Visit to a university robotics laboratory that runs a team in the small-size soccer league.

They need a small-size league soccer robot. It must drive in any direction without turning first, dribble the ball, shoot it along the floor and chip it over opponents. Cameras above the field track it, and an off-field computer commands it over the team's 2.4 GHz radio. The laboratory builds and repairs the robots itself, 6 a year. This is a premium machine: play comes before price. Processes and suppliers are open.

**League rules**
- The robot fits an upright cylinder 180 mm across and 150 mm tall.
- Seen from above, it covers at most 20% of the ball (42.7 mm, 46 g).
- Five round markers show on top. One of 50 mm is central. Four of 40 mm sit 54.8 mm to each side and 35 mm forward, and 35 mm to each side and 54.8 mm back.

**Play**
- At least 3 m/s and 3 m/s² in every direction, at no more than 3.5 kg.
- Flat shot of at least 7 m/s; chip at least 0.4 m high.
- First full shot ready within 5 s of switching on.
- Passes arrive at up to 8 m/s. The robot must know when it has the ball, and keep it while reversing.
- The home field is smooth and tournaments are on carpet, so the underside between the wheels needs 3 mm of clearance. Robots collide often.

**Power and handling**
- It uses the packs they own: three-cell lithium polymer, 12.6 V full, 2,700 mAh, 225 g, 24.5 x 36.7 x 108 mm.
- One pack lasts a 10-minute half and is changed in the 5-minute break with hand tools.
- Anything stored for the shots is harmless within 5 s of switching off, because students open these robots.

**Design reasoning**

**1. What the field asks in newtons and joules**

- Driving: 3.5 kg x 3 m/s² = 10.5 N in the worst direction.
- Flat shot: ½ x 0.046 x 7² = 1.1 J in the ball.
- Chip: 0.4 m of height needs 2.8 m/s upward, so 4 m/s at 45°.
- Catching a pass: 0.046 x 8 m/s over an assumed 2 ms is about 180 N rearward on the dribbler.

**2. Four omni wheels, spread to leave a mouth**

Each wheel is 61 mm across and gives 0.175 N m lasting, or 5.7 N at the rim. Three wheels at 120° give 1.5 rim forces in their worst direction, 8.6 N, which is too little. Four wheels are needed, and their angles matter.

- Front axles at 45° would bring the treads to x = 76 cos 45° - 30.5 sin 45° = 32 mm, inside the dribbler's 41 mm half-width. At 30° the same sum gives 51 mm, or 48 mm at the tyres' inner side.
- Rear axles at 30° as well would give 1.73 rim forces, 9.9 N. At 45° the worst heading gets 1.92, or 11 N.

**3. The motor hides behind its wheel**

A flat 43 mm, 30 W motor drives a 72-tooth ring in the hub through a 20-tooth pinion, 3.6 to 1. The internal ring puts the motor only 10.35 mm beside the axle. An external pair with the same teeth would need 18.4 mm, and neighbouring motors already pass with only 1.4 mm between them.

- At 0.5 N m peak the teeth carry 0.5 / 0.0144 = 35 N, about 75 MPa in brass.
- One 629 bearing sits in the hub on a C45 stub axle. With the whole robot on one wheel, 31 N x 11.5 mm over the 4.3 mm relief gives 46 MPa.
- Fifteen rollers with O-ring tyres run on 2.5 mm pins, shut in by a cover plate. One roller can be changed without touching the drive.

**4. Two solenoids, one above the other**

A motor-wound spring could store the shot, but it needs a latch and winding time for each of the two shots. Two coils on one capacitor fire at once. One coil with a change-over latch would save copper, but the latch would sit in a 180 N load path.

The flat chip coil is sunk through the chassis. The round coil lies above it at z 27.5, and the battery stands on edge above both.

*Flat shot.* The round coil gives an estimated 180 N over 15 mm, or 2.7 J. With 62 g of plunger and the ball moving together, √(2 x 2.7 / 0.108) = 7.1 m/s. A 20 mm stroke would give about 8, but would carry even the middle of the plate to a radius of 93.5 mm as the buffer gives. The coil pulls on a 12.5 x 30 mm steel core. Rod and tail are 7075, which is light and non-magnetic. A kick without a ball ends in a 20 mm rubber buffer at about 0.9 kN, or 62 MPa in the tail's 4.3 mm neck.

*Chip.* The flat plunger gives an estimated 120 N over 10 mm, or 1.2 J. It pushes the flap 16 to 17.5 mm below its pivot. The same plunger's head, hooked through the flap, draws it back, so the flap needs no spring of its own.

**5. A dribbler that yields and can be set**

A 12 mm rubber-covered roller at z 41 turns at 12,000 rpm, touches the ball above its centre and spins it backward. Its 4 mN m gives 0.67 N at the surface. Reversing the ball at 3 m/s² takes 0.14 N.

- The motor lies above the roller and drives it through gears of 48 and 24 teeth.
- The frame hinges level with the roller, so the rearward push of a caught pass goes straight into the hinge pins, and only its upward share lifts the frame.
- The frame rests on a nut on one screw. About 2.5 turns lower the roller 3 mm for carpet. The ball can lift it 4 mm against a spring and a foam ring.
- A lamp and a phototransistor in the cheeks see the ball.

**6. A chassis with large holes, and plastic kept out of the pillars' clamp load**

The 3 mm chassis is cut away for four wheels, four motors and the chip coil. Titanium grade 2 holds M3 threads at that thickness and takes knocks. Steel would weigh 1.7 times as much and draw the coil's field.

Brass pillars of 70.5 and 44.5 mm carry a printed deck and top plate. Spigots on the upper pillars and on the cover's posts pass through the plastic and meet metal on metal, so creep cannot loosen the frame. Markers lie in the top plate under windows in the cover.

**7. Power, and getting rid of it**

- Lasting draw is 4 x 2 + 2.5 + 1.5 = 12 A. The pack lasts 2.7 / 12 h = 13.5 min.
- 2,200 µF at 240 V holds 63 J and fills in about 3 s.
- Switching off cuts every drive and connects a dump resistor. At about 1 kΩ, 2.2 s x ln(246 / 50) = 3.5 s to fall below 50 V.
- Motor ribbons rise through four oblong deck openings to the controller above each motor. The battery lead comes up the rear notch. The dribbler's leads have slack for its tilt.

**Making six a year**

No part earns a mould.
- Milled: motor mounts, side and solenoid brackets, kicker plate and bar, flap, cheeks, crossbar and the dribbler's motor holders. Inside corners follow the cutter.
- Turned: hubs, rollers, axles, pillars, posts, round bobbin, dribbler shaft and the round plunger's rod, core and tail. Gears are then hobbed or broached.
- Laser-cut: chassis, wheel covers, chip plunger, markers and foam.
- Printed in PETG: cover, top plate, deck, capacitor tray and switch bracket.
- Printed in nylon powder: chip bobbin, whose thin tunnel could not be cleared of supports, and coil guard.
- Cut to length: rubber sleeve and buffers. Springs are coiled, and the three circuit boards etched and soldered.
- Bought: motors, servo controllers, bearings, pins, O-rings, capacitor, radio and screws.

**Assembly and service**

1. Fix the chip solenoid and its spring to the chassis.
2. Hook the flap on the plunger, set the side brackets on their dowels and pin the flap.
3. Build the round solenoid between its brackets and screw it down.
4. Build the dribbler, start its height screw and pin its hinge.
5. Add the four finished drive units, then the lower pillars.
6. Fit the deck, upper pillars, capacitor, controllers, boards and switch.
7. Slide the battery in from the rear and strap it.
8. Lay on the top plate and markers, lower the cover and tighten four posts.

**Check**

The model that follows has the 180 N round coil, not the stronger one called for below.

- *Cylinder 180 x 150 mm:* met standing and driving, at 178 x 142, and by calculation in each shot if the buffers give no more than the allowed 7 mm behind the plate and 3 mm at the chip plunger. The corners have only 0.2 mm in hand, so measure the squeeze on empty shots; if it is more, harder buffers must go in. On an empty shot, when the buffers give most, the kicker plate's face stops at 76.5 + 5 + 7 = 88.5 mm from the centre and the flap's tip at 88.7. The front corners of both are rounded to a radius of 89.8 mm in that position; square ones would reach 93 and 95.
- *Ball cover 20%:* met by calculation, at 15% with the ball resting on the roller. Pressed in hard, it lifts the roller and goes 1.4 mm deeper until the flap stops it. The robot's front at 77 mm then reaches 10.2 mm over the ball, which is about 18%, to be measured with a ball pressed in. For this the light barrier sits behind the cheeks' front edge, and their lower fronts are cut back 2 mm. A barrier 2 mm further forward, in lugs, would make it 23%.
- *Markers:* met. The cover's windows show 50 mm in the centre and four of 40 mm, 54.8 mm to each side and 35 mm forward, and 35 mm to each side and 54.8 mm back.
- *Team's radio:* open. The main board carries a 2.4 GHz XBee module; the laboratory must say whether its own radio works with that.
- *Mass 3.5 kg:* met by the budget of 3.15 kg; weigh the first robot.
- *3 m/s:* met. 1,200 rpm gives 3.8 m/s in the worst direction.
- *3 m/s²:* met by the drives. Lasting torque gives 11 N for the 10.5 N, and the 0.5 N m peak covers what wheels and rotors take to spin up. A wheel at full force needs a friction coefficient near 0.75, so grip is to be tested.
- *Flat shot 7 m/s:* missed for now. 7.1 is estimated over the 15 mm that keep the plate inside the circle, and the return spring and friction use up what is in hand. The round coil has to be worked out again for about 230 N, which gives 3.5 J and 8 m/s but may cost weight and charge; to be tested with that coil.
- *Chip 0.4 m:* about 0.5 m estimated at 4.6 m/s and 45°, without air drag; to be tested.
- *Ready in 5 s:* 3 s estimated, but longer if the round coil needs more charge; to be tested.
- *Sensing the ball:* met on a smooth floor, where a ball on the roller reaches 2.8 mm past the middle of the 3 mm beam. Not yet shown at the full carpet setting. There, 6° down, the beam sinks to z 28.2. The noses of the side brackets slope down to z 18 at the front and are 24.4 high below the beam; noses 26 high at the front would cover it. A ball on the roller reaches about 1 mm past the beam's middle and leaves 0.5 mm of it open, so the phototransistor's switching level has to be worked out for that and tried on carpet.
- *Catching passes and keeping the ball in reverse:* to be tested on both floors.
- *Clearance 3 mm:* met. The flap's tip is at 3.7 and the coil guard at 4.2.
- *Their pack:* met. The pocket leaves 1.4 mm at each side and above for foam.
- *Collisions:* to be tested.
- *10-minute half:* met by calculation, at 13.5 min, or 10.8 min if a fifth of the charge is left in the pack. The draw is an estimate, so time a half of hard play.
- *Pack change in 5 min:* to be tested. The cover has no hatch, so four posts come out each time, with a 2.5 mm hex key. If that takes too long, the shell must get a hatch at the rear.
- *Harmless in 5 s:* 3.5 s to 50 V by calculation for the present capacitor, or 4.2 s if it holds 20% more than its rating, as such capacitors may; measure it before students open a robot.
- *Cost:* not costed.

design.py (build123d, millimetres) builds the pieces and their assembly, and ends with product, the parts list, where each made piece names the folder of its shop programs. Its other words: bodies: what moves as one, the first standing still; joins: how the copies of a body hold; joints: a tree, each at 0 in the pose drawn; stops: copies that meet at the end of a range; couples: gears, screws, belts and cables; followers: pushed along until they touch; rolls: how it runs on the floor; springs: their two ends; cables: drawn only; order: each copy with the way it comes from, and how far; show: about six seconds of the product at work; along: threaded on before the wire is fixed; pushed: stays until it is moved on; yearly: how many are made in a year; spec: the ratings, loads, sizes and flows of such a product; drives: what moves each axis. Part 1 of 3:

FILE: design.py
"""Small-size league soccer robot: four omni wheels, a dribbler, a flat kicker and a chip kicker. The mouth faces -y."""

from math import acos, atan2, cos, degrees, hypot, radians, sin, sqrt, tan

from build123d import *


# ---------------------------------------------------------------- threads and fits
PITCH, FINE_PITCH = {2: 0.4, 2.5: 0.45, 3: 0.5, 6: 1}, 0.5
CLEARANCE = {2: 2.2, 2.5: 2.7, 3: 3.4}
SUNK_HEAD = 2.24  # ISO 10642: head across, in diameters
LEAD_IN = 0.3
PRESS, GEAR_PRESS = 0.02, 0.03  # of a ground pin in a reamed hole, of a turned seat in a reamed gear
BOND, SLIP, PILOT = 0.03, 0.015, 0.02  # play of a seat with retaining compound, of a bearing ring that may slide, and of a pilot
RELIEF_W, RELIEF_D = 1, 2.3  # behind an M3 stud
PLUNGER_THREAD, NECK_D, NECK_W, NECK_R = 5, 4.3, 1.5, 0.5  # fine studs of the round plunger, whose relief is rounded against fatigue
NECK_LEAD_IN = NECK_D / 2 + NECK_R - PLUNGER_THREAD / 2

# ---------------------------------------------------------------- cover and frame
COVER_R, COVER_FLAT = 89, 77
LIMIT_R = 89.8  # the kickers stay inside the league's 90 even with their buffers squeezed
SKIRT_Z, COVER_H = 8, 130
COVER_WALL, ROOF_T = 1.6, 1.5
ROOF_Z = SKIRT_Z + COVER_H
MOUTH_TOP = 82.5
MARKER_T, MARKER_LAP = 0.5, 0.9
MARKER_SEAT, MARKER_PLAY, MARKER_PUSH = 0.6, 0.25, 8  # recess in the top plate, and the hole to push a marker out
CENTRE_WINDOW, OUTER_WINDOW = 50, 40
MARKER_A, MARKER_B = 54.8, 35  # the league's pattern, on a radius of 65
GREEN_AT = [(-MARKER_A, -MARKER_B), (MARKER_B, MARKER_A)]
PINK_AT = [(MARKER_A, -MARKER_B), (-MARKER_B, MARKER_A)]
PILLARS = [(side * x, y) for x, y in ((49, -67.5), (27.5, 77.5)) for side in (1, -1)]
POST_D, POST_H, POST_EDGE, POST_STUD = 7, 4, 0.8, 7
POST_HEX, POST_SOCKET, POST_PILOT = 2.5, 2, 2.5
PILLAR_HEX, PILLAR_THREAD, PILLAR_STUD = 5, 8, 7
SPIGOT_D, SPIGOT_HOLE = 4, 4.2  # posts and upper pillars reach through the plastic and tighten metal on metal
FRAME_R = 87
PLATE_T, PLATE_FLAT = 4, 75  # top plate
POST_SPIGOT = ROOF_T + PLATE_T
PLATE_Z = ROOF_Z - POST_SPIGOT
MARKER_Z = PLATE_Z + PLATE_T - MARKER_SEAT
CHASSIS_Z, CHASSIS_T, CHASSIS_FLAT = 10.5, 3, 76
BASE_Z = CHASSIS_Z + CHASSIS_T
WHEEL_BAY_W, WHEEL_BAY_R = 53, 6
MOTOR_BAY_W, MOTOR_BAY_L, MOTOR_BAY_R = 29, 15, 2

# ---------------------------------------------------------------- wheels
FRONT_AXLE, REAR_AXLE = 30, 45
# name, bearing of the axle from +x, and the side of the axle on which the motor lies
WHEELS = [("front right", -FRONT_AXLE, 1), ("rear right", REAR_AXLE, -1), ("rear left", 180 - REAR_AXLE, 1), ("front left", 180 + FRONT_AXLE, -1)]
WHEEL_D, TRACK_R = 61, 76  # track
AXLE_Z = WHEEL_D / 2
ROLLERS, ROLLER_D, ROLLER_W, ROLLER_BORE = 15, 10, 3.9, 2.6
TYRE_BORE, TYRE_CORD, GROOVE_W = 6.5, 2.5, 2.6
GROOVE_D = 6.8  # stretches the tyre by 5%
PIN_D, PIN_L = 2.5, 10
PIN_R = AXLE_Z - TYRE_BORE / 2 - TYRE_CORD
FIRST_ROLLER = -90
HUB_R, HUB_T, HUB_RIM, HUB_EYE = 28, 10, 0.8, 8
SLOT_W, SLOT_END_R, SLOT_FLOOR = 4.2, 20.3, 1.6
CHANNEL_W, CHANNEL_DEPTH, CHANNEL_CORNER = 2.6, 2.55, 1.1
PIN_LEVEL = HUB_T - CHANNEL_DEPTH + PIN_D / 2
HUB_U = TRACK_R - PIN_LEVEL
WHEEL_BEARING = (9, 26, 8, 14.4)  # 629: bore, outside, width, inner ring
HUB_RELIEF_D, HUB_RELIEF = 21, 0.5
WHEEL_COVER_T, COVER_SLOT_W = 2.5, 4.8
GEAR_SCREW_R, GEAR_SCREW_AT, GEAR_THREAD = 21.5, FIRST_ROLLER + 12, 4.8
COVER_SCREW_R, COVER_SCREW_AT = 15.8, FIRST_ROLLER + 60
WHEEL_MODULE, RING_TEETH, PINION_TEETH = 0.4, 72, 20
BACKLASH = 0.03
RING_SEAT_D, RING_D, RING_T = 52, 51.95, 4
RING_ADDENDUM = 0.85  # modules: the ring's tips are shortened to clear the pinion's roots
PINION_W, PINION_GAP, PINION_EDGE = 4, 0.4, 0.5
SHAFT_FLAT = 1.5  # from the motor's axis
MESH_PLAY = 0.05  # with the backlash, the mesh bears 0.13 of centre error; its fits add up to 0.105
MOTOR_OFFSET = WHEEL_MODULE * (RING_TEETH - PINION_TEETH) / 2 - MESH_PLAY
COLLAR_D, COLLAR_L = 11, 1
AXLE_BOSS, AXLE_SEAT_D, AXLE_SEAT, AXLE_PILOT = 3.8, 8, 2, 1.8  # the mount's boss centres the axle by its pilot
AXLE_THREAD, AXLE_STUD, AXLE_RELIEF_D = 5, 7.3, 4.3
AXLE_SLOT_W, AXLE_SLOT = 1.5, 2.5
MOUNT_U = HUB_U - COLLAR_L - AXLE_BOSS
MOUNT_T, MOUNT_WEB, MOUNT_W, MOUNT_R, MOUNT_SIDE = 8, 4, 42, 18, 8
MOUNT_EYE, MOUNT_FEET, MOUNT_FOOT_IN = 9.5, 17, 4.5
FOOT_THREAD = 8
# flat brushless motor of the 45 mm class
MOTOR_D, MOTOR_L, MOTOR_SHAFT, MOTOR_BOLTS = 42.8, 18, 4, 22
MOTOR_FLANGE_D, MOTOR_FLANGE_L, MOTOR_PCB_T, MOTOR_TAB_W, MOTOR_TAB_H = 27, 4.5, 1.5, 30, 34
MOTOR_SOCKET_H, MOTOR_SOCKETS = 5, 7
MOTOR_TURN = 23  # each motor is turned toward its axle, so that its screws miss the boss

# ---------------------------------------------------------------- dribbler
# It stands at the top of its setting, for a smooth floor; on carpet the screw is turned in by up to DRIBBLER_DROP, which lowers the roller 3 mm.
# The crossbar rests on a nut on that screw. The ball lifts it, by up to 4 mm at the roller, against a light spring and a foam ring under the screw's head.
DRIBBLER_Y, DRIBBLER_Z = -70.5, 41
DRIBBLER_DROP, DRIBBLER_LIFT = 6, 8  # degrees about the hinge
HINGE_Y = -41.5
HINGE_PIN, HINGE_EYE = 3, 3.05
CHEEK_X, CHEEK_T, CHEEK_R, CHEEK_FOOT_Z, CHEEK_TAIL_R = 37, 4, 6, 17.5, 4.5
BEAM_Y, BEAM_Z, SENSOR_D = -74, 31.5, 3
CHEEK_CUT = (2, 11)  # off the lower front, which swings forward as the ball lifts the roller
SMALL_BEARING = (3, 7, 3, 4.3)  # 683
CHEEK_EYE, CHEEK_SEAT = 5, 3.1  # the seats leave the roller 0.2 of end play
CROSSBAR_Y, CROSSBAR_W, CROSSBAR_Z, CROSSBAR_T = -60, 14, 38.5, 6
CROSSBAR_TOP = CROSSBAR_Z + CROSSBAR_T
CROSSBAR_SCREWS, CROSSBAR_THREAD = (-56.5, -49.5), 6.8
DRIBBLER_MODULE, MOTOR_TEETH, ROLLER_TEETH = 0.5, 48, 24
GEAR_PLAY, GEAR_LINE = 0.1, 67  # the play takes up the tolerances of cheeks, crossbar and motor plate
GEAR_CENTRES = DRIBBLER_MODULE * (MOTOR_TEETH + ROLLER_TEETH) / 2 + GEAR_PLAY
SPIN_Y = DRIBBLER_Y + GEAR_CENTRES * cos(radians(GEAR_LINE))
SPIN_Z = DRIBBLER_Z + GEAR_CENTRES * sin(radians(GEAR_LINE))
GEAR_X, GEAR_W = -36.5, 4
MOTOR_GEAR_HUB, MOTOR_GEAR_L, SET_SCREW_AT = 8, 9, 6.5
ROLLER_GEAR_HUB, ROLLER_GEAR_L, ROLLER_GEAR_BORE = 10, 9.5, 5
CORE_D, SHOULDER_D, SLEEVE_D, SLEEVE_BORE, SLEEVE_L = 8, 4.2, 12, 8.1, 63
SPIN_D, SPIN_L, SPIN_CAP, SPIN_SHAFT, SPIN_FLAT, SPIN_PILOT, SPIN_BOLTS = 16, 32.5, 5.5, 2, 0.8, 5, 11
SPIN_TERMINAL, SPIN_TERMINAL_AT = (4.5, 2.4, 5), (2.5, 5)
MOTOR_PLATE_X, MOTOR_PLATE_T, MOTOR_PLATE_R = -27, 4, 8.5
MOTOR_RING_X, MOTOR_RING_T, MOTOR_RING_R = 4.5, 5, 9.5
HOLDER_FOOT, HOLDER_SCREWS, HOLDER_THREAD = (-58.5, -48.5), (-56.2, -50.7), 4.7
HEIGHT_SCREW, HEIGHT_SCREW_L, HEIGHT_HOLE, HEIGHT_THREAD = (15, -50.5), 25, 4.2, 8
HEIGHT_SPRING, HEIGHT_WELL = dict(wire=0.5, outer=5.4, active_coils=4, free_length=8), (5.8, 2)
DAMPER, DAMPER_SQUEEZE = (9, 6, 4), 0.3
HEIGHT_WASHER, HEIGHT_NUT = (9, 4.3, 0.8), (3, 5.5, 4, 2.4)  # self-locking
HEIGHT_WASHER_Z = CROSSBAR_TOP + DAMPER[2] - DAMPER_SQUEEZE
SIDE_X, SIDE_T, SIDE_FOOT_X, SIDE_FOOT_Y = 33.3, 3.5, 29, -55
SIDE_NOSE_Z, SIDE_TOP_Z, TOWER_R = 18, 31, 3.8  # the nose stays below the light beam at the full carpet setting
SIDE_SCREWS = [(side * 33, y) for side in (1, -1) for y in (-51, -42)]
SIDE_DOWEL_Y, DOWEL_D, DOWEL_L = -72, 2, 8  # under each side bracket's nose
SIDE_DOWELS, DOWEL_IN = [(side * (SIDE_X + SIDE_T / 2), SIDE_DOWEL_Y) for side in (-1, 1)], DOWEL_L - CHASSIS_T
FACE_Y = DRIBBLER_Y - CHEEK_R

# 240 V drives 70 A through 473 turns in 7 layers: 180 N over the 15 mm stroke, and about 7 m/s in the ball.
KICK_Z, KICK_BACK, KICK_OUT = 27.5, 10, 5
KICK_GIVE = 7  # room for the buffer's squeeze, enough for 3.6 J
KICK_AXIS_Y = KICK_OUT + KICK_GIVE - FACE_Y  # from the plate's front edge back to the robot's axis, at the end of an empty kick
KICK_W, KICK_L, KICK_T, KICK_LOW_Z = 56, 12.5, 4.5, 23
BOSS_W, BOSS_FROM, BOSS_TOP_Z, BOSS_CORNER, BOSS_EDGE = 12, 1.5, 31.5, 2.5, 1.5
BAR_L, BAR_W, BAR_T, BAR_END_T, BAR_FROM, BAR_SUNK, BAR_SCREW_X, BAR_THREAD = 59.6, 6, 3, 4, 1, 1.5, 3.7, 3.7
BAR_RECESS = KICK_W + 0.2
GUIDE_X, GUIDE_D, GUIDE_L, GUIDE_IN = -15, 2.5, 36, 4.5
GUIDE_Z = KICK_LOW_Z + KICK_T / 2
ROD_D, ROD_L, ROD_NOSE, STUD_L = 8, 40, 5.5, 7
ROD_Y = FACE_Y + KICK_L
IRON_D, IRON_L = 12.5, 30
TAIL_Y = ROD_Y + ROD_L + IRON_L
FRONT_Y, FRONT_T, FRONT_W, FRONT_TOP_Z, CROWN_R, FRONT_BORE = ROD_Y + KICK_BACK, 7, 50, 29, 8, 12  # it also bridges the chassis' slot
FRONT_SCREW_XS = (-21, -11, 11, 21)
REAR_Y, REAR_T, REAR_W, REAR_TOP_Z, REAR_BORE, REAR_SEAT = 17, 17, 26, 37.5, 14.7, 3
REAR_SCREW_X, REAR_SCREW_IN, REAR_ARCH, REAR_CORNER = 9, 12.5, (7, 5.7, 3.1), 6
TAIL_D, TAIL_BORE, SPRING_WELL_D, SPRING_WELL = 6, 6.3, 8.5, 12.5
WASHER, WASHER_Y = (12, 6.4, 1.6), REAR_Y + REAR_T + KICK_OUT
KICK_BUFFER = (12, 6.2, 20)  # between two washers: it stops an empty kick of 2.7 J in 6 mm with 0.9 kN, which is 45 MPa in the tail's thread
TAIL_NUT, TAIL_END, TAIL_EDGE, TAIL_THREAD = (TAIL_D, 10, 7, 5.2), 1.5, 0.7, 11  # self-locking
TAIL_SLOT_W, TAIL_SLOT = 1, 1.2  # for the driver that screws the plunger into the plate
KICK_SPRING = dict(wire=0.5, outer=8, active_coils=15, free_length=50)  # the tail guides it over its whole length
FLANGE_D, FLANGE_T, BARREL_D, NECK_L = 22, 2, 14.6, 2  # round bobbin
COIL_D, COIL_L, IRON_BORE, ROD_BORE = 21.6, 35, 12.7, 8.2

# 95 A through 245 turns in 4 layers give 120 N over the 10 mm stroke, 1.2 J: the ball leaves at about 4.6 m/s, rises 0.5 m and carries 2.2 m.
PIVOT_Y, PIVOT_Z, PIVOT_PIN, PIVOT_EYE, FLAP_HUB_R = -67, 27.5, 3, 3.1, 3.5  # at rest the tip is 3.7 above the floor
FLAP_W, ARM_T, FLAP_BACK, FLAP_OUT = 66, 2.7, 24, 8
FLAP_PLAY = 2.4  # degrees that it swings on from the collar until the head catches it
FLAP_GIVE = 11  # degrees that it swings on in all when the buffers give 3 mm
TIP_Y, TIP_Z, TIP_LAND, SOLE_L, RAMP = -83.5, 8.8, 0.4, 5.5, 42
ELBOW_Y, ELBOW_Z, ELBOW_R, SCOOP_R = -76, 26.5, 3.5, 4.2
BLADE = 27  # slope between the arms: it meets the ball at 45 degrees, and at rest lies 1 to 3 mm behind it
KNUCKLE, KNUCKLE_R, WAIST, RIB = 17.5, 3.5, 2, 3  # the plunger pushes a knuckle below the pivot; waist and rib lie behind and before its centre
NOSE_Y = PIVOT_Y + KNUCKLE_R
NOTCH_Y = NOSE_Y + KNUCKLE * sin(radians(FLAP_BACK))
FLAP_WINDOW, FLAP_SLOT_W, FLAP_SLOT_Z = (17, 5), 5.8, 13.3  # for the plunger's head and stem
CHIP_Z, CHIP_T, CHIP_W, CHIP_PLAY, CHIP_SIDE_PLAY, CHIP_RUN_UP = 10.7, 3, 32, 0.3, 0.45, 0.4  # flat plunger, which runs in a cut-out of the chassis
CHIP_BACK, CHIP_OUT = NOTCH_Y - NOSE_Y + CHIP_RUN_UP, KNUCKLE * sin(radians(FLAP_OUT))
STEM_W, HEAD_W, HEAD_L, HEAD_GAP = 5, 11, 3, 7.5  # a collar pushes the knuckle; the head in front of the rib stops the flap and draws it back
CHIP_BODY_Y, EAR_W, EAR_L, EAR_R = -30, 48, 5, 4
CHIP_BUFFER, CHIP_BUFFER_X = (7, 6, 8), 20.5  # one before each ear
FLAT_Y, FLAT_BLOCK, FLAT_COIL_L = -46, 7, 32  # flat bobbin
FLAT_WALL, FLAT_WINDING, FLAT_FLANGE, FLAT_CHAMFER = 1, 2.2, (40.2, 10.6), 2.5
FLAT_L = 2 * FLAT_BLOCK + FLAT_COIL_L
FLAT_WING_X, FLAT_WING_T, FLAT_WING_END = 14, 5, 3.2
FLAT_SCREWS = [(side * x, FLAT_Y + y) for side in (1, -1) for x, y in ((25.3, FLAT_BLOCK / 2), (28.3, FLAT_L - FLAT_BLOCK / 2))]
GUARD_L, GUARD_T, GUARD_PLAY, GUARD_LIP = 37, 1.2, 0.1, 1.5  # shuts the winding off from the floor and the chassis, 4.2 above the floor
GUARD_W = FLAT_FLANGE[0] + 2 * (GUARD_PLAY + GUARD_T)
GUARD_END_Y = FLAT_Y + (FLAT_L + GUARD_L) / 2
EAR_Y, BAY_PLAY = FLAT_Y + FLAT_L + CHIP_BUFFER[2] + CHIP_OUT, 0.3
HOOK_Y, ANCHOR_Y, CHIP_SPRING_Z = EAR_Y + 2, 52, 16  # each loop of the spring lies between a screw's head and its lock nuts
CHIP_SPRING, LOCK_NUT = dict(wire=0.5, outer=4.4, active_coils=30, free_length=22), (2, 4, 1.6)

# ---------------------------------------------------------------- deck and electrics
DECK_Z, DECK_T, DECK_R, DECK_FLAT = 84, 4, FRAME_R, 74
DECK_TOP = DECK_Z + DECK_T
OPENING_X, OPENING_Y, OPENING = 64, 30, (12, 36)
LONG_SLOT_X, LONG_SLOT = 54, (50, 4)
FRONT_SLOT_Y, FRONT_SLOT = -45.5, (25, 8)
VENT_Y, VENT_PITCH, VENTS, VENT = 16, 20, 5, (20, 3)
REAR_NOTCH = (10, 14.5)
SPARE_HOLES = [(side * x, y) for side in (1, -1) for x, y in ((81.5, -10), (81.5, 10), (43, 68.5))]
POCKET_Y, POCKET_L, POCKET_W, POCKET_WALL, POCKET_WINDOW, POCKET_SILL = -40, 108, 30.5, 1.6, 18, 10
POCKET_NOTCH_R = 12  # for finger and thumb
POCKET_Z = KICK_Z + FLANGE_D / 2 + 1.5
WING_W, WING_Z, WING_SLOT, WING_SLOT_R = 39, 50, (2.5, 32), 1.2
BATTERY = (24.5, 108, 36.7)
PAD, PAD_GAP = (10, 80, 2), (POCKET_W - BATTERY[0]) / 2 - POCKET_WALL  # foam beside and above the pack holds it, and gives as it swells
BATTERY_Z = POCKET_Z + POCKET_WALL
STRAP_Z, STRAP_W, STRAP_T = 52.5, 20, 1
INSERT_D = 4
CONTROLLER, CONTROLLER_HOLES, CONTROLLER_FOOT, SOCKET_Z = (40, 55), (32, 46), 3, 7.6
CONTROLLERS = [(40, -32), (40, 32), (-40, 32), (-40, -32)]
CONTROLLER_SOCKETS, MOTOR_SOCKET_X = 9, 16
BOARD_T, SPACER_L = 1.6, 15
CONTROLLER_TOP = DECK_TOP + CONTROLLER_FOOT + BOARD_T
BOARD_Z = CONTROLLER_TOP + SPACER_L
BOARD_TOP = BOARD_Z + BOARD_T
CONTROLLER_SCREWS = [(x + i * CONTROLLER_HOLES[0] / 2, y + j * CONTROLLER_HOLES[1] / 2) for x, y in CONTROLLERS for i in (1, -1) for j in (1, -1)]
SPACERS = [(x, y) for x, y in CONTROLLER_SCREWS if abs(y) > CONTROLLER[1] / 2 or (abs(x) < CONTROLLER[0] and y < 0)]
BOARD_HALF, BOARD_HOLE = [(20, 72), (39, 72), (49, 62), (58, 62), (72, 46), (78, 30)], 3.2  # between capacitor, pillars and cover
DRIVER_Y, DRIVER, DRIVER_SCREW_X, DRIVER_SPACER_L = -63, (38, 20), 15, 6
DRIVER_Z = DECK_TOP + DRIVER_SPACER_L
RADIO, RADIO_AT = (22, 34, 3), (64, 6)
CAPACITOR_D, CAPACITOR_L, CAPACITOR_Y, CLIP_YS = 35, 60, 2, (-18, 22)  # its terminals point forward, away from the battery's plug
CLIP_W, CLIP_STRIP, CLIP_RISE, TERMINAL_X, TERMINAL_L = 10, 1, 21.5, 5, 4
TRAY_W, TRAY_H, TRAY_END, TRAY_SIDE, TRAY_SIDE_H, TRAY_FLOOR, TRAY_PLAY = 26, 14, 3, 2, 7, 1.4, 0.5
CLIP_Z = DECK_TOP + TRAY_FLOOR
CAPACITOR_Z = CLIP_Z + CLIP_RISE
SWITCH_Y, SWITCH_Z, SWITCH_HOLE, SWITCH_WINDOW = 80, 110, (19.2, 12.9), (26, 20)  # rocker cut-out and its window
PANEL_W, PANEL_H, PANEL_T, PANEL_ARCH, PANEL_FOOT = 36, 32, 2, (19, 11), (13, 4)  # the battery's plug passes the arch
SWITCH_SCREWS = [(side * 14, 72) for side in (1, -1)]
INSERTS = CONTROLLER_SCREWS + SWITCH_SCREWS + [(0, y) for y in CLIP_YS] + [(side * DRIVER_SCREW_X, DRIVER_Y) for side in (1, -1)]
# middle of each socket on the boards
MAIN_SOCKETS = {"battery": (29.5, 42.6), "switch": (25, 63.5), "front right": (31.5, -41), "front left": (33.5, -59), "rear right": (52.5, 40), "rear left": (62.5, 40),
                "kicker": (55, -40), "dribbler": (63, -43.5), "lamp": (25, -32), "eye": (33, -32)}
KICKER_SOCKETS = {"control": (-25, -41), "capacitor": (-25, 3.9), "round coil": (-67, -5.7), "flat coil": (-67, 5.7)}
WIRE_HOLE, CAPACITOR_WIRES = 1.75, [(KICKER_SOCKETS["capacitor"][0], KICKER_SOCKETS["capacitor"][1] + side * 3.9) for side in (-1, 1)]
DRIVER_SOCKETS = {"control": (6, -57), "motor": (-5, -56.5)}

UP = (Align.CENTER, Align.CENTER, Align.MIN)
DOWN = (Align.CENTER, Align.CENTER, Align.MAX)
FROM_BOTTOM = (Align.CENTER, Align.MIN)


# ================================================================ features that many pieces share
def polar(r, angle):
    return r * cos(radians(angle)), r * sin(radians(angle))


def toward(point, way):
    """The place at point whose z axis points this way."""
    return Plane(origin=point, z_dir=way).location


def bore(d, depth, lead_in=0):
    """A hole down from each current location."""
    Cylinder(d / 2, depth, align=DOWN, mode=Mode.SUBTRACT)
    if lead_in:
        Cone(d / 2, d / 2 + lead_in, lead_in, align=DOWN, mode=Mode.SUBTRACT)


def tap_drill_depth(d, depth):
    return depth + 2 * PITCH[d]


def blind_thread(d, depth):
    bore(d, depth)
    bore(d - PITCH[d], tap_drill_depth(d, depth))


def countersink(d, depth):
    bore(CLEARANCE[d], depth, (SUNK_HEAD * d - CLEARANCE[d]) / 2)


def trim_to_circle(axis):
    """Cuts the piece to the league's cylinder, whose axis lies at this place in it."""
    with Locations(axis):
        Cylinder(LIMIT_R, COVER_H, mode=Mode.INTERSECT)


def half_section(points, necks=()):
    """The sketch that is revolved about z, from (radius, height) corners; those in necks are rounded."""
    with BuildSketch(Plane.XZ) as section:
        Polygon(*points, align=None)
        if necks:
            fillet(corners_near(section, *necks), NECK_R)
    return section.sketch


def corners_near(sketch, *points):
    return [min(sketch.vertices(), key=lambda v: hypot(v.X - x, v.Y - y)) for x, y in points]


def tangent_point(point, centre, r, side):
    """Where the line from point touches the circle, on one side or the other."""
    dx, dy = point[0] - centre[0], point[1] - centre[1]
    x, y = polar(r, degrees(atan2(dy, dx) + side * acos(r / hypot(dx, dy))))
    return centre[0] + x, centre[1] + y


def flat_fronted(r, flat):
    with BuildSketch() as outline:
        Circle(r)
        with Locations((0, -flat)):
            Rectangle(2 * r, r, align=(Align.CENTER, Align.MAX), mode=Mode.SUBTRACT)
    return outline.sketch


def flank(module, teeth, r, backlash):
    """Half the angle of a 20 degree involute tooth at radius r."""
    pitch_r = module * teeth / 2
    pressure = acos(min(1, pitch_r * cos(radians(20)) / r))
    return 90 / teeth + degrees(tan(radians(20)) - radians(20) - tan(pressure) + pressure - backlash / 2 / pitch_r)


def gear_outline(module, teeth, internal=False):
    """A spur gear with a tooth on +x; or the opening of an internal gear, with a gap there."""
    pitch_r = module * teeth / 2
    root_r, tip_r = (pitch_r - RING_ADDENDUM * module, pitch_r + 1.25 * module) if internal else (pitch_r - 1.25 * module, pitch_r + module)
    start_r = max(root_r, pitch_r * cos(radians(20)))
    radii = (start_r, (start_r + tip_r) / 2, tip_r)
    halves = [flank(module, teeth, r, -BACKLASH if internal else BACKLASH) for r in radii]
    edges, step = [], 360 / teeth
    for k in range(teeth):
        rising, falling = ([polar(r, k * step + side * a) for r, a in zip(radii, halves)] for side in (-1, 1))
        edges += [Edge.make_three_point_arc(*rising), Edge.make_line(rising[2], falling[2]), Edge.make_three_point_arc(*falling[::-1])]
        gap = [polar(r, a) for r, a in ((start_r, k * step + halves[0]), (root_r, k * step + halves[0]), (root_r, (k + 1) * step - halves[0]), (start_r, (k + 1) * step - halves[0]))]
        edges += [Edge.make_line(a, b) for a, b in zip(gap, gap[1:]) if a != b]
    return Face(Wire(edges))


def stud(z, length):
    """Corners of an M3 stud that stands on a shoulder at z, from the shoulder to the tip; a negative length points down."""
    way = 1 if length > 0 else -1
    return [(RELIEF_D / 2, z), (RELIEF_D / 2, z + way * RELIEF_W), (1.5, z + way * RELIEF_W), (1.5, z + length - way * 0.4), (1.1, z + length), (0, z + length)]


def spigot_stud(spigot, length):
    """Corners of a spigot that hangs from z = 0, and of the M3 stud below it."""
    return [(SPIGOT_D / 2, 0), (SPIGOT_D / 2, -spigot), *stud(-spigot, -length)]


def plunger_stud(z, length):
    """As stud, for the fine thread of the round plunger."""
    way, r = 1 if length > 0 else -1, PLUNGER_THREAD / 2
    return [(NECK_D / 2, z), (NECK_D / 2, z + way * RELIEF_W), (r, z + way * NECK_W), (r, z + length - way * 0.4), (r - 0.4, z + length), (0, z + length)]


# ================================================================ cover and frame
WINDOWS = [(CENTRE_WINDOW, [(0, 0)]), (OUTER_WINDOW, GREEN_AT + PINK_AT)]


def make_cover():
    with BuildPart() as cover:
        extrude(flat_fronted(COVER_R, COVER_FLAT), COVER_H)
        extrude(flat_fronted(COVER_R - COVER_WALL, COVER_FLAT - COVER_WALL), COVER_H - ROOF_T, mode=Mode.SUBTRACT)
        with Locations((0, -COVER_FLAT, 0)):
            Box(2 * sqrt(COVER_R**2 - COVER_FLAT**2), 4 * COVER_WALL, MOUTH_TOP - SKIRT_Z, align=UP, mode=Mode.SUBTRACT)
        for d, places in (*WINDOWS, (SPIGOT_HOLE, PILLARS)):
            with Locations(*[(x, y, COVER_H) for x, y in places]):
                bore(d, ROOF_T)
        with BuildSketch(Plane.XZ.offset(-COVER_R)):  # finger window for the main switch
            with Locations((0, SWITCH_Z - SKIRT_Z)):
                RectangleRounded(*SWITCH_WINDOW, 8)
        extrude(amount=3 * COVER_WALL, mode=Mode.SUBTRACT)
    return cover.part


def make_top_plate():
    with BuildPart() as plate:
        extrude(flat_fronted(FRAME_R, PLATE_FLAT), PLATE_T)
        with Locations(*[(x, y, PLATE_T) for x, y in PILLARS]):
            bore(SPIGOT_HOLE, PLATE_T)
        for d, places in WINDOWS:
            with Locations(*[(x, y, PLATE_T) for x, y in places]):
                bore(d + 2 * (MARKER_LAP + MARKER_PLAY), MARKER_SEAT)
                bore(MARKER_PUSH, PLATE_T)
    return plate.part


def make_marker(window):
    with BuildPart() as marker:
        Cylinder(window / 2 + MARKER_LAP, MARKER_T, align=UP)
    return marker.part


def make_top_post():
    with BuildPart() as post:
        revolve(half_section([(0, POST_H), (POST_D / 2, POST_H), (POST_D / 2, 0), *spigot_stud(POST_SPIGOT, POST_STUD)]), Axis.Z)
        fillet(post.edges().filter_by(GeomType.CIRCLE).sort_by(Axis.Z)[-1], POST_EDGE)
        with Locations((0, 0, POST_H)):
            bore(POST_HEX, POST_PILOT)
        with BuildSketch(Plane.XY.offset(POST_H)):
            RegularPolygon(POST_HEX / 2, 6, major_radius=False)
        extrude(amount=-POST_SOCKET, mode=Mode.SUBTRACT)
    return post.part


def make_lower_pillar():
    length = DECK_Z - BASE_Z
    with BuildPart() as pillar:
        with BuildSketch():
            RegularPolygon(PILLAR_HEX / 2, 6, major_radius=False)
        extrude(amount=length)
        with Locations((0, 0, length), Rot(180, 0, 0)):
            blind_thread(3, PILLAR_THREAD)
    return pillar.part


def make_upper_pillar():
    length = PLATE_Z - DECK_TOP
    with BuildPart() as pillar:
        with BuildSketch():
            RegularPolygon(PILLAR_HEX / 2, 6, major_radius=False)
        extrude(amount=length)
        revolve(half_section([(0, 0), *spigot_stud(DECK_T, PILLAR_STUD)]), Axis.Z)
        with Locations((0, 0, length)):
            blind_thread(3, PILLAR_THREAD)
    return pillar.part


def in_plan(bearing, out, across):
    """A point given along a wheel's axle and across it."""
    (ux, uy), (vx, vy) = polar(out, bearing), polar(across, bearing + 90)
    return ux + vx, uy + vy


MOUNT_SCREWS = [in_plan(bearing, MOUNT_U - MOUNT_FOOT_IN, hand * MOTOR_OFFSET + side * MOUNT_FEET) for _, bearing, hand in WHEELS for side in (1, -1)]
SOLENOID_SCREWS = [(x, FRONT_Y + FRONT_T / 2) for x in FRONT_SCREW_XS] + [(side * REAR_SCREW_X, REAR_Y + REAR_SCREW_IN) for side in (1, -1)]
CHASSIS_SCREWS = SOLENOID_SCREWS + SIDE_SCREWS + MOUNT_SCREWS


def chassis_outline():
    with BuildSketch() as outline:
        add(flat_fronted(FRAME_R, CHASSIS_FLAT))
        with Locations((0, NOTCH_Y)):
            Rectangle(2 * SIDE_X, FRAME_R, align=(Align.CENTER, Align.MAX), mode=Mode.SUBTRACT)
        for _, bearing, hand in WHEELS:
            with Locations(Location(in_plan(bearing, MOUNT_U + HUB_R / 2, 0), bearing)):
                RectangleRounded(HUB_R, WHEEL_BAY_W, WHEEL_BAY_R, mode=Mode.SUBTRACT)
            with Locations(Location(in_plan(bearing, MOUNT_U - MOUNT_T - MOTOR_BAY_L / 2, hand * MOTOR_OFFSET), bearing)):
                RectangleRounded(MOTOR_BAY_L, MOTOR_BAY_W, MOTOR_BAY_R, mode=Mode.SUBTRACT)
        end = EAR_Y + EAR_L + CHIP_BACK  # bays for the chip solenoid's collar, coil and ears; their end is the plunger's rear stop
        for width, front in ((HEAD_W + 4 * BAY_PLAY, NOTCH_Y), (GUARD_W + 2 * BAY_PLAY, FLAT_Y - BAY_PLAY), (EAR_W + 4 * BAY_PLAY, GUARD_END_Y)):
            with Locations((0, front)):
                Rectangle(width, end - front, align=FROM_BOTTOM, mode=Mode.SUBTRACT)
        fillet(corners_near(outline, (EAR_W / 2, end), (-EAR_W / 2, end)), EAR_R)
        fillet([v for v in outline.vertices() if hypot(v.X, v.Y) > FRAME_R - 0.01], 1)
    return outline.sketch


def make_chassis():
    with BuildPart() as chassis:
        extrude(chassis_outline(), CHASSIS_T)
        with Locations(*[toward((x, y, 0), (0, 0, -1)) for x, y in CHASSIS_SCREWS]):
            countersink(3, CHASSIS_T)
        with Locations(*[(x, y, CHASSIS_T) for x, y in PILLARS]):
            bore(CLEARANCE[3], CHASSIS_T)
        with Locations(*[(x, y, CHASSIS_T) for x, y in FLAT_SCREWS]):
            bore(3, CHASSIS_T)
        with Locations(*[(x, y, CHASSIS_T) for x, y in SIDE_DOWELS]):
            bore(DOWEL_D + PILOT, CHASSIS_T)
        with Locations((0, ANCHOR_Y, CHASSIS_T)):
            bore(2, CHASSIS_T)
    return chassis.part


# ================================================================ drive unit: z runs outward along the axle, y is up
def motor_screws(hand=0):
    """On the motor itself, or on a mount of that hand."""
    return [polar(MOTOR_BOLTS / 2, 90 + hand * MOTOR_TURN + 120 * k) for k in range(3)]


def make_motor_mount(hand):
    foot = BASE_Z - AXLE_Z
    knee = (MOUNT_W / 2, foot + MOUNT_SIDE)
    x, y = tangent_point(knee, (0, 0), MOUNT_R, 1)
    with BuildPart() as mount:
        with BuildSketch():
            with BuildLine():
                Polyline((-x, y), (-knee[0], knee[1]), (-knee[0], foot), (knee[0], foot), knee, (x, y))
                ThreePointArc((x, y), (0, MOUNT_R), (-x, y))
            make_face()
        extrude(amount=-MOUNT_T)
        with Locations(toward((0, 0, -MOUNT_T), (0, 0, -1))):
            bore(MOTOR_FLANGE_D + 0.05, MOUNT_T - MOUNT_WEB, LEAD_IN)  # pilot of the motor's flange
        bore(MOUNT_EYE, MOUNT_WEB)
        with Locations(*motor_screws(hand)):
            countersink(3, MOUNT_WEB)
        with Locations((-hand * MOTOR_OFFSET, 0, AXLE_BOSS)):
            Cylinder(COLLAR_D / 2, AXLE_BOSS, align=DOWN)
            bore(AXLE_SEAT_D, AXLE_SEAT, LEAD_IN)
            bore(AXLE_THREAD, AXLE_BOSS + MOUNT_WEB)
        with Locations(*[toward((side * MOUNT_FEET, foot, -MOUNT_FOOT_IN), (0, -1, 0)) for side in (1, -1)]):
            blind_thread(3, FOOT_THREAD)
    return mount.part


def make_stub_axle():
    journal_r, length = (WHEEL_BEARING[0] - BOND) / 2, COLLAR_L + WHEEL_BEARING[2]
    pilot_r, neck = (AXLE_SEAT_D - PILOT) / 2, -AXLE_PILOT - RELIEF_W
    with BuildPart() as axle:
        revolve(half_section([(0, -AXLE_STUD), (AXLE_THREAD / 2 - 0.5, -AXLE_STUD), (AXLE_THREAD / 2, 0.5 - AXLE_STUD), (AXLE_THREAD / 2, neck), (AXLE_RELIEF_D / 2, neck),
                              (AXLE_RELIEF_D / 2, -AXLE_PILOT), (pilot_r, -AXLE_PILOT), (pilot_r, 0), (COLLAR_D / 2, 0), (COLLAR_D / 2, COLLAR_L), (journal_r, COLLAR_L),
                              (journal_r, length - 0.5), (journal_r - 0.5, length), (0, length)]), Axis.Z)
        with Locations((0, 0, length)):
            Box(COLLAR_D, AXLE_SLOT_W, AXLE_SLOT, align=DOWN, mode=Mode.SUBTRACT)
    return axle.part


def roller_slots(width):
    with BuildSketch() as slots:
        with PolarLocations(SLOT_END_R + HUB_R / 4, ROLLERS, FIRST_ROLLER):
            SlotCenterToCenter(HUB_R / 2, width)
    return slots.sketch


def pin_channel():
    with BuildSketch() as channel:
        RegularPolygon(PIN_R + CHANNEL_W / 2, ROLLERS, major_radius=False, rotation=FIRST_ROLLER + 180 / ROLLERS)
        fillet(channel.vertices(), CHANNEL_CORNER)
        RegularPolygon(PIN_R - CHANNEL_W / 2, ROLLERS, major_radius=False, rotation=FIRST_ROLLER + 180 / ROLLERS, mode=Mode.SUBTRACT)
    return channel.sketch


GEAR_SCREWS = [polar(GEAR_SCREW_R, GEAR_SCREW_AT + 120 * k) for k in range(3)]
COVER_SCREWS = [polar(COVER_SCREW_R, COVER_SCREW_AT + 120 * k) for k in range(3)]
HUB_SEAT_R = (WHEEL_BEARING[1] + BOND) / 2
HUB_BORE = [(RING_SEAT_D / 2 + LEAD_IN, -HUB_RIM), (RING_SEAT_D / 2, LEAD_IN - HUB_RIM), (RING_SEAT_D / 2, 0),
            (HUB_SEAT_R + LEAD_IN, 0), (HUB_SEAT_R, LEAD_IN), (HUB_SEAT_R, WHEEL_BEARING[2]),
            (HUB_RELIEF_D / 2, WHEEL_BEARING[2]), (HUB_RELIEF_D / 2, WHEEL_BEARING[2] + HUB_RELIEF), (HUB_EYE / 2, WHEEL_BEARING[2] + HUB_RELIEF)]


def make_hub():
    with BuildPart() as hub:
        revolve(half_section([*HUB_BORE, (HUB_EYE / 2, HUB_T), (HUB_R, HUB_T), (HUB_R, -HUB_RIM)]), Axis.Z)
        extrude(Pos(0, 0, SLOT_FLOOR) * roller_slots(SLOT_W), HUB_T, dir=(0, 0, 1), mode=Mode.SUBTRACT)
        extrude(Pos(0, 0, HUB_T) * pin_channel(), CHANNEL_DEPTH, dir=(0, 0, -1), mode=Mode.SUBTRACT)
        with Locations(*[(x, y, HUB_T) for x, y in COVER_SCREWS]):
            bore(3, HUB_T)
        with Locations(*[toward((x, y, 0), (0, 0, -1)) for x, y in GEAR_SCREWS]):
            blind_thread(3, GEAR_THREAD)
    return hub.part


def make_wheel_cover():
    with BuildPart() as cover:
        with BuildSketch():
            Circle(HUB_R)
            add(roller_slots(COVER_SLOT_W), mode=Mode.SUBTRACT)
            Circle(HUB_EYE / 2, mode=Mode.SUBTRACT)
            with Locations(*COVER_SCREWS):
                Circle(CLEARANCE[3] / 2, mode=Mode.SUBTRACT)
        extrude(amount=WHEEL_COVER_T)
    return cover.part


def make_ring_gear():
    with BuildPart() as gear:
        Cylinder(RING_D / 2, RING_T, align=DOWN)
        chamfer(gear.edges().filter_by(GeomType.CIRCLE), LEAD_IN)
        extrude(gear_outline(WHEEL_MODULE, RING_TEETH, internal=True), RING_T, dir=(0, 0, -1), mode=Mode.SUBTRACT)  # broached, not eroded
        with Locations(*[toward((x, y, -RING_T), (0, 0, -1)) for x, y in GEAR_SCREWS]):
            countersink(3, RING_T)
    return gear.part


def pinion_bore():
    with BuildSketch() as outline:
        Circle((MOTOR_SHAFT + BOND) / 2)
        with Locations((SHAFT_FLAT + BOND / 2, 0)):
            Rectangle(MOTOR_SHAFT, MOTOR_SHAFT, align=(Align.MIN, Align.CENTER), mode=Mode.SUBTRACT)
    return outline.sketch


def make_pinion():
    end_r = WHEEL_MODULE * (PINION_TEETH + 2) / 2 - PINION_EDGE
    with BuildPart() as pinion:
        extrude(gear_outline(WHEEL_MODULE, PINION_TEETH), PINION_W, dir=(0, 0, 1))
        Cone(end_r + PINION_W, end_r, PINION_W, align=UP, mode=Mode.INTERSECT)  # leads the teeth into the ring gear
        extrude(pinion_bore(), PINION_W, dir=(0, 0, 1), mode=Mode.SUBTRACT)
        with Locations(Rot(180, 0, 0)):
            bore(2 * SHAFT_FLAT, PINION_W, MOTOR_SHAFT / 2 + LEAD_IN - SHAFT_FLAT)
    return pinion.part


def make_roller():
    with BuildPart() as roller:
        with BuildSketch(Plane.XZ):
            with Locations((ROLLER_BORE / 2, 0)):
                Rectangle((ROLLER_D - ROLLER_BORE) / 2, ROLLER_W, align=(Align.MIN, Align.CENTER))
            with Locations((GROOVE_D / 2 + ROLLER_D / 2, 0)):
                SlotOverall(ROLLER_D, GROOVE_W, mode=Mode.SUBTRACT)
        revolve(axis=Axis.Z)
    return roller.part


# ================================================================ dribbler: the sketch's x points rearward, its y up, z along the roller
def make_cheek(side):
    """Origin on the hinge, in the inner face."""
    roller, foot, beam = (DRIBBLER_Y - HINGE_Y, 0), CHEEK_FOOT_Z - DRIBBLER_Z, (BEAM_Y - HINGE_Y, BEAM_Z - DRIBBLER_Z)
    lean = degrees(acos((CHEEK_R - CHEEK_TAIL_R) / -roller[0]))
    (rx, ry), (tx, ty) = polar(CHEEK_R, lean), polar(CHEEK_TAIL_R, lean)
    with BuildPart() as cheek:
        with BuildSketch() as outline:
            with Locations(roller):
                Circle(CHEEK_R)
                Rectangle(2 * CHEEK_R, -foot, align=(Align.CENTER, Align.MAX))
            Circle(CHEEK_TAIL_R)
            Polygon((roller[0] + rx, ry), (roller[0] + rx, -ry), (tx, -ty), (tx, ty), align=None)
            with Locations((roller[0] - CHEEK_R, foot)):
                Rectangle(*CHEEK_CUT, align=(Align.MIN, Align.MIN), mode=Mode.SUBTRACT)
            fillet(corners_near(outline, (roller[0] + CHEEK_R, -CHEEK_R)), 3.2)
            fillet(corners_near(outline, (roller[0] - CHEEK_R + CHEEK_CUT[0], foot + CHEEK_CUT[1])), 1.6)  # the cutter's radius
        extrude(amount=CHEEK_T)
        with Locations(toward((*roller, 0), (0, 0, -1))):
            bore(SMALL_BEARING[1] + SLIP, CHEEK_SEAT, LEAD_IN)
            bore(CHEEK_EYE, CHEEK_T)
        with Locations(toward((*beam, 0), (0, 0, -1))):
            bore(SENSOR_D, CHEEK_T)
        with Locations((0, 0, CHEEK_T)):
            bore(HINGE_EYE, CHEEK_T, LEAD_IN)
        with Locations(*[(y - HINGE_Y, CROSSBAR_Z + CROSSBAR_T / 2 - DRIBBLER_Z, CHEEK_T) for y in CROSSBAR_SCREWS]):
            countersink(2.5, CHEEK_T)
        if side < 0:
            mirror(about=Plane.XY, mode=Mode.REPLACE)
    return cheek.part


HOLDER_XS = (MOTOR_PLATE_X + MOTOR_PLATE_T / 2, MOTOR_RING_X + MOTOR_RING_T / 2)


def make_crossbar():
    """Origin in the middle of the lower front edge."""
    with BuildPart() as bar:
        Box(2 * CHEEK_X, CROSSBAR_W, CROSSBAR_T, align=(Align.CENTER, Align.MIN, Align.MIN))
        with Locations(*[toward((side * CHEEK_X, y - CROSSBAR_Y, CROSSBAR_T / 2), (side, 0, 0)) for side in (1, -1) for y in CROSSBAR_SCREWS]):
            blind_thread(2.5, CROSSBAR_THREAD)
        with Locations(*[toward((x, y - CROSSBAR_Y, 0), (0, 0, -1)) for x in HOLDER_XS for y in HOLDER_SCREWS]):
            countersink(2, CROSSBAR_T)
        with Locations((HEIGHT_SCREW[0], HEIGHT_SCREW[1] - CROSSBAR_Y, CROSSBAR_T)):
            bore(HEIGHT_HOLE, CROSSBAR_T)
            bore(*HEIGHT_WELL)
    return bar.part


def holder_outline(r):
    """A disc round the motor, with a foot that reaches back to the crossbar."""
    sole, (toe, heel) = CROSSBAR_TOP - SPIN_Z, (y - SPIN_Y for y in HOLDER_FOOT)
    knee = (heel, sole + HOLDER_THREAD + 1)
    with BuildSketch() as outline:
        Circle(r)
        Polygon((toe, 0), (toe, sole), (heel, sole), knee, tangent_point(knee, (0, 0), r, 1), align=None)
        fillet(corners_near(outline, (toe, -sqrt(r * r - toe * toe))), 2.1)
    return outline.sketch


def holder_threads(thickness):
    with Locations(*[toward((y - SPIN_Y, CROSSBAR_TOP - SPIN_Z, thickness / 2), (0, -1, 0)) for y in HOLDER_SCREWS]):
        blind_thread(2, HOLDER_THREAD)


SPIN_SCREWS = [(0, side * SPIN_BOLTS / 2) for side in (1, -1)]


def make_motor_plate():
    with BuildPart() as plate:
        extrude(holder_outline(MOTOR_PLATE_R), MOTOR_PLATE_T, dir=(0, 0, 1))
        with Locations((0, 0, MOTOR_PLATE_T)):
            bore(SPIN_PILOT, MOTOR_PLATE_T, LEAD_IN)
        with Locations(*[toward((x, y, 0), (0, 0, -1)) for x, y in SPIN_SCREWS]):
            countersink(2, MOTOR_PLATE_T)
        holder_threads(MOTOR_PLATE_T)
    return plate.part


def make_motor_ring():
    with BuildPart() as ring:
        extrude(holder_outline(MOTOR_RING_R), MOTOR_RING_T, dir=(0, 0, 1))
        with Locations((0, 0, MOTOR_RING_T)):
            bore(SPIN_D + 0.1, MOTOR_RING_T, LEAD_IN)
        holder_threads(MOTOR_RING_T)
    return ring.part


def make_motor_gear():
    with BuildPart() as gear:
        extrude(gear_outline(DRIBBLER_MODULE, MOTOR_TEETH), GEAR_W, dir=(0, 0, 1))
        Cylinder(MOTOR_GEAR_HUB / 2, MOTOR_GEAR_L, align=UP)
        with Locations((0, 0, MOTOR_GEAR_L)):
            bore(SPIN_SHAFT, MOTOR_GEAR_L, LEAD_IN)
        with Locations(toward((MOTOR_GEAR_HUB / 2, 0, SET_SCREW_AT), (1, 0, 0))):
            bore(2, MOTOR_GEAR_HUB / 2)
    return gear.part


def make_roller_gear():
    with BuildPart() as gear:
        extrude(gear_outline(DRIBBLER_MODULE, ROLLER_TEETH), GEAR_W, dir=(0, 0, 1))
        Cylinder(ROLLER_GEAR_HUB / 2, ROLLER_GEAR_L, align=UP)
        with Locations((0, 0, ROLLER_GEAR_L)):
            bore(ROLLER_GEAR_BORE, ROLLER_GEAR_L, LEAD_IN)
    return gear.part

def shaft_end(side):
    """Corners of one end of the roller's shaft, from its tip inward."""
    journal_r, end = (SMALL_BEARING[0] - BOND) / 2, CHEEK_X + SMALL_BEARING[2]
    points = [(journal_r - LEAD_IN, end), (journal_r, end - LEAD_IN), (journal_r, CHEEK_X), (SHOULDER_D / 2, CHEEK_X), (SHOULDER_D / 2, -GEAR_X)]
    if side < 0:
        seat_r, stop = (ROLLER_GEAR_BORE + GEAR_PRESS) / 2, -GEAR_X - ROLLER_GEAR_L
        points += [(seat_r - LEAD_IN, -GEAR_X), (seat_r, -GEAR_X - LEAD_IN), (seat_r, stop), (CORE_D / 2, stop)]
    else:
        points += [(CORE_D / 2 - LEAD_IN, -GEAR_X), (CORE_D / 2, -GEAR_X - LEAD_IN)]
    return [(r, side * z) for r, z in points]


def make_dribbler_shaft():
    left, right = shaft_end(-1), shaft_end(1)
    with BuildPart() as shaft:
        revolve(half_section([(0, left[0][1]), *left, *right[::-1], (0, right[0][1])]), Axis.Z)
    return shaft.part


def make_tube(outside, inside, length):
    with BuildPart() as tube:
        with BuildSketch():
            Circle(outside / 2)
            Circle(inside / 2, mode=Mode.SUBTRACT)
        extrude(amount=length)
    return tube.part


def make_dribbler_sleeve():
    return make_tube(SLEEVE_D, SLEEVE_BORE, SLEEVE_L)  # cut from rubber tube, not cast


def make_spring(spring, fitted):
    return make_tube(spring["outer"], spring["outer"] - 2 * spring["wire"], fitted)


def make_damper():
    return make_tube(*DAMPER)


HEIGHT_SPRING_Z = CROSSBAR_TOP - HEIGHT_WELL[1]
HEIGHT_SPRING_L = HEIGHT_WASHER_Z - HEIGHT_SPRING_Z
KICK_SPRING_L = KICK_OUT + SPRING_WELL
CHIP_SPRING_Y = HOOK_Y + 2
CHIP_SPRING_L = ANCHOR_Y - 2 - CHIP_SPRING_Y


def make_side_bracket(side):
    """Carries the flap's pivot and the dribbler's hinge. Origin on the chassis below the hinge, in the wall's inner face."""
    nose, top, hinge, pivot = FACE_Y - HINGE_Y, SIDE_TOP_Z - BASE_Z, (0, DRIBBLER_Z - BASE_Z), (PIVOT_Y - HINGE_Y, PIVOT_Z - BASE_Z)
    brow = (nose, SIDE_NOSE_Z - BASE_Z)
    with BuildPart() as bracket:
        with BuildSketch(Plane.XY.offset(SIDE_T)) as outline:
            Polygon((nose, 0), (TOWER_R, 0), (TOWER_R, hinge[1]), (-TOWER_R, hinge[1]), (-TOWER_R, top), (pivot[0] - 2, top), brow, align=None)
            with Locations(hinge):
                Circle(TOWER_R)
            fillet(corners_near(outline, (-TOWER_R, top)), 3.2)
            fillet(corners_near(outline, brow), 2)
        extrude(amount=SIDE_FOOT_X - SIDE_X - SIDE_T)
        with Locations((SIDE_FOOT_Y - HINGE_Y, 0, 0)):
            Box(-nose, 2 * top, SIDE_X - SIDE_FOOT_X, align=(Align.MAX, Align.MIN, Align.MAX), mode=Mode.SUBTRACT)
        with Locations((*hinge, SIDE_T), (*pivot, SIDE_T)):
            bore(HINGE_PIN - PRESS, SIDE_X + SIDE_T - SIDE_FOOT_X, LEAD_IN)
        with Locations(*[toward((y - HINGE_Y, 0, x - SIDE_X), (0, -1, 0)) for x, y in SIDE_SCREWS if x > 0]):
            blind_thread(3, FOOT_THREAD)
        with Locations(toward((SIDE_DOWEL_Y - HINGE_Y, 0, SIDE_T / 2), (0, -1, 0))):
            bore(DOWEL_D - PRESS, DOWEL_IN + 0.5)
        if side < 0:
            mirror(about=Plane.XY, mode=Mode.REPLACE)
    return bracket.part


# ================================================================ chip kicker
FLAP_EDGE = (TIP_Y - PIVOT_Y, TIP_Z + TIP_LAND - PIVOT_Z)


def flap_outline():
    """Origin on the pivot. At rest the knuckle lies against the edge of the chassis."""
    tip, front, knuckle = (TIP_Y - PIVOT_Y, TIP_Z - PIVOT_Z), ELBOW_Y - PIVOT_Y, (0, -KNUCKLE)
    scoop, elbow, heel = (front, FLAP_EDGE[1] + (front - tip[0]) * tan(radians(RAMP))), (front, ELBOW_Z - PIVOT_Z), (tip[0] + SOLE_L, tip[1])
    waist = (WAIST, -KNUCKLE)
    with BuildSketch() as outline:
        Polygon(tip, heel, tangent_point(heel, knuckle, KNUCKLE_R, 1), waist, tangent_point(waist, (0, 0), FLAP_HUB_R, 1), tangent_point(elbow, (0, 0), FLAP_HUB_R, -1),
                elbow, scoop, FLAP_EDGE, align=None)
        Circle(FLAP_HUB_R)
        with Locations(knuckle):
            Circle(KNUCKLE_R)
        fillet(corners_near(outline, scoop, (WAIST, KNUCKLE_R - KNUCKLE), heel), SCOOP_R)
        fillet(corners_near(outline, elbow), ELBOW_R)
    return outline.sketch


def flap_window():
    """Seen from above: the room for the plunger's head in front of the rib."""
    with BuildSketch() as window:
        with Locations((-RIB - FLAP_WINDOW[1] / 2, 0)):
            SlotOverall(*FLAP_WINDOW, rotation=90)
    return window.sketch


def make_chip_flap():
    with BuildPart() as flap:
        extrude(flap_outline(), FLAP_W / 2, dir=(0, 0, 1), both=True)
        with Locations(Location(FLAP_EDGE, BLADE)):
            Box(FLAP_W, FLAP_W, FLAP_W - 2 * ARM_T, align=(Align.CENTER, Align.MIN, Align.CENTER), mode=Mode.SUBTRACT)
        extrude(Plane.XZ * flap_window(), PIVOT_Z, dir=(0, -1, 0), mode=Mode.SUBTRACT)
        with Locations((-RIB, FLAP_SLOT_Z - PIVOT_Z)):
            Box(KNUCKLE, KNUCKLE, FLAP_SLOT_W, align=(Align.MIN, Align.MAX, Align.CENTER), mode=Mode.SUBTRACT)
        with Locations(*[toward((0, 0, side * FLAP_W / 2), (0, 0, side)) for side in (1, -1)]):
            bore(PIVOT_EYE, ARM_T, LEAD_IN)
        trim_to_circle(Rot(0, 0, FLAP_OUT + FLAP_GIVE) * toward((-PIVOT_Y, 0, 0), (0, 1, 0)))  # as it stands at the end of an empty chip
    return flap.part


def make_chip_plunger():
    """Origin under the middle of the collar's front face."""
    head, body, ears = -HEAD_GAP - HEAD_L, CHIP_BODY_Y - NOSE_Y, EAR_Y - NOSE_Y
    with BuildPart() as plunger:
        with BuildSketch() as outline:
            for width, front, length in ((HEAD_W, head, HEAD_L), (HEAD_W, 0, HEAD_L), (STEM_W, head, body - head), (CHIP_W, body, ears - body), (EAR_W, ears, EAR_L)):
                with Locations((0, front)):
                    Rectangle(width, length, align=FROM_BOTTOM)
            fillet(corners_near(outline, *[(side * x, body) for side in (1, -1) for x in (STEM_W / 2, CHIP_W / 2)]), 2)
            fillet(outline.vertices().group_by(Axis.Y)[-1], EAR_R)
        extrude(amount=CHIP_T)
        with Locations((0, HOOK_Y - NOSE_Y, CHIP_T)):
            bore(2, CHIP_T)
    return plunger.part


def make_chip_buffer():
    with BuildPart() as buffer:
        Box(*CHIP_BUFFER, align=UP)
    return buffer.part


TUNNEL = (CHIP_W + 2 * CHIP_SIDE_PLAY, CHIP_T + 2 * CHIP_PLAY)
FLAT_BARREL = (TUNNEL[0] + 2 * FLAT_WALL, TUNNEL[1] + 2 * FLAT_WALL)


def make_chip_bobbin():
    """Origin on the plunger's axis, in the front face. A mandrel keeps the tunnel open while it is wound and varnished."""
    with BuildPart() as bobbin:
        with Locations((0, FLAT_BLOCK / 2), (0, FLAT_L - FLAT_BLOCK / 2)):
            Box(FLAT_FLANGE[0], FLAT_BLOCK, FLAT_FLANGE[1])
        sills = bobbin.edges().filter_by(Axis.X).group_by(Axis.Z)[0].sort_by(Axis.Y)
        chamfer([sills[0], sills[-1]], FLAT_CHAMFER)
        with Locations((0, FLAT_L)):  # backs the buffers
            Box(EAR_W, FLAT_Y + FLAT_L - GUARD_END_Y - BAY_PLAY, CHIP_BUFFER[1], align=(Align.CENTER, Align.MAX, Align.CENTER))
        with BuildSketch(Plane.XZ.offset(-FLAT_BLOCK)):
            RectangleRounded(*FLAT_BARREL, FLAT_WALL)
        extrude(amount=-FLAT_COIL_L)
        with BuildSketch(Plane.XY.offset(BASE_Z - CHIP_Z)):
            for x, y in FLAT_SCREWS[:2]:
                with Locations((FLAT_WING_X, y - FLAT_Y)):
                    Rectangle(x + FLAT_WING_END - FLAT_WING_X, FLAT_BLOCK, align=(Align.MIN, Align.CENTER))
                with Locations((x, y - FLAT_Y)):
                    Circle(CLEARANCE[3] / 2, mode=Mode.SUBTRACT)
            mirror(about=Plane.YZ)
        extrude(amount=FLAT_WING_T, dir=(0, 0, 1))
        with Locations((0, FLAT_L / 2)):
            Box(TUNNEL[0], FLAT_L, TUNNEL[1], mode=Mode.SUBTRACT)
    return bobbin.part


def make_coil_guard():
    """Origin on the plunger's axis, in the middle of the coil. It is bonded to the bobbin's two blocks, and its lips reach over the chassis."""
    floor, lip = -FLAT_FLANGE[1] / 2 - GUARD_T, BASE_Z + BAY_PLAY - CHIP_Z
    with BuildPart() as guard:
        with BuildSketch(Plane.XZ) as section:
            with Locations((0, floor)):
                Rectangle(GUARD_W, FLAT_FLANGE[1] + GUARD_T, align=FROM_BOTTOM)
            fillet(section.vertices().group_by(Axis.Y)[0], GUARD_T)
            with Locations((0, lip)):
                Rectangle(GUARD_W + 2 * GUARD_LIP, GUARD_T, align=FROM_BOTTOM)
            Rectangle(GUARD_W - 2 * GUARD_T, FLAT_FLANGE[1], mode=Mode.SUBTRACT)
        extrude(amount=GUARD_L / 2, both=True)
        with Locations(*[(0, side * (FLAT_L - FLAT_BLOCK) / 2, BASE_Z - BAY_PLAY - CHIP_Z) for side in (1, -1)]):  # clears the bobbin's wings
            Box(2 * GUARD_W, FLAT_BLOCK + 2 * BAY_PLAY, FLAT_WING_T, align=UP, mode=Mode.SUBTRACT)
    return guard.part


def make_chip_coil():
    with BuildPart() as coil:
        with BuildSketch(Plane.XZ):
            RectangleRounded(*(size + 2 * FLAT_WINDING for size in FLAT_BARREL), FLAT_WALL + FLAT_WINDING)
            RectangleRounded(*FLAT_BARREL, FLAT_WALL, mode=Mode.SUBTRACT)
        extrude(amount=-FLAT_COIL_L)
    return coil.part
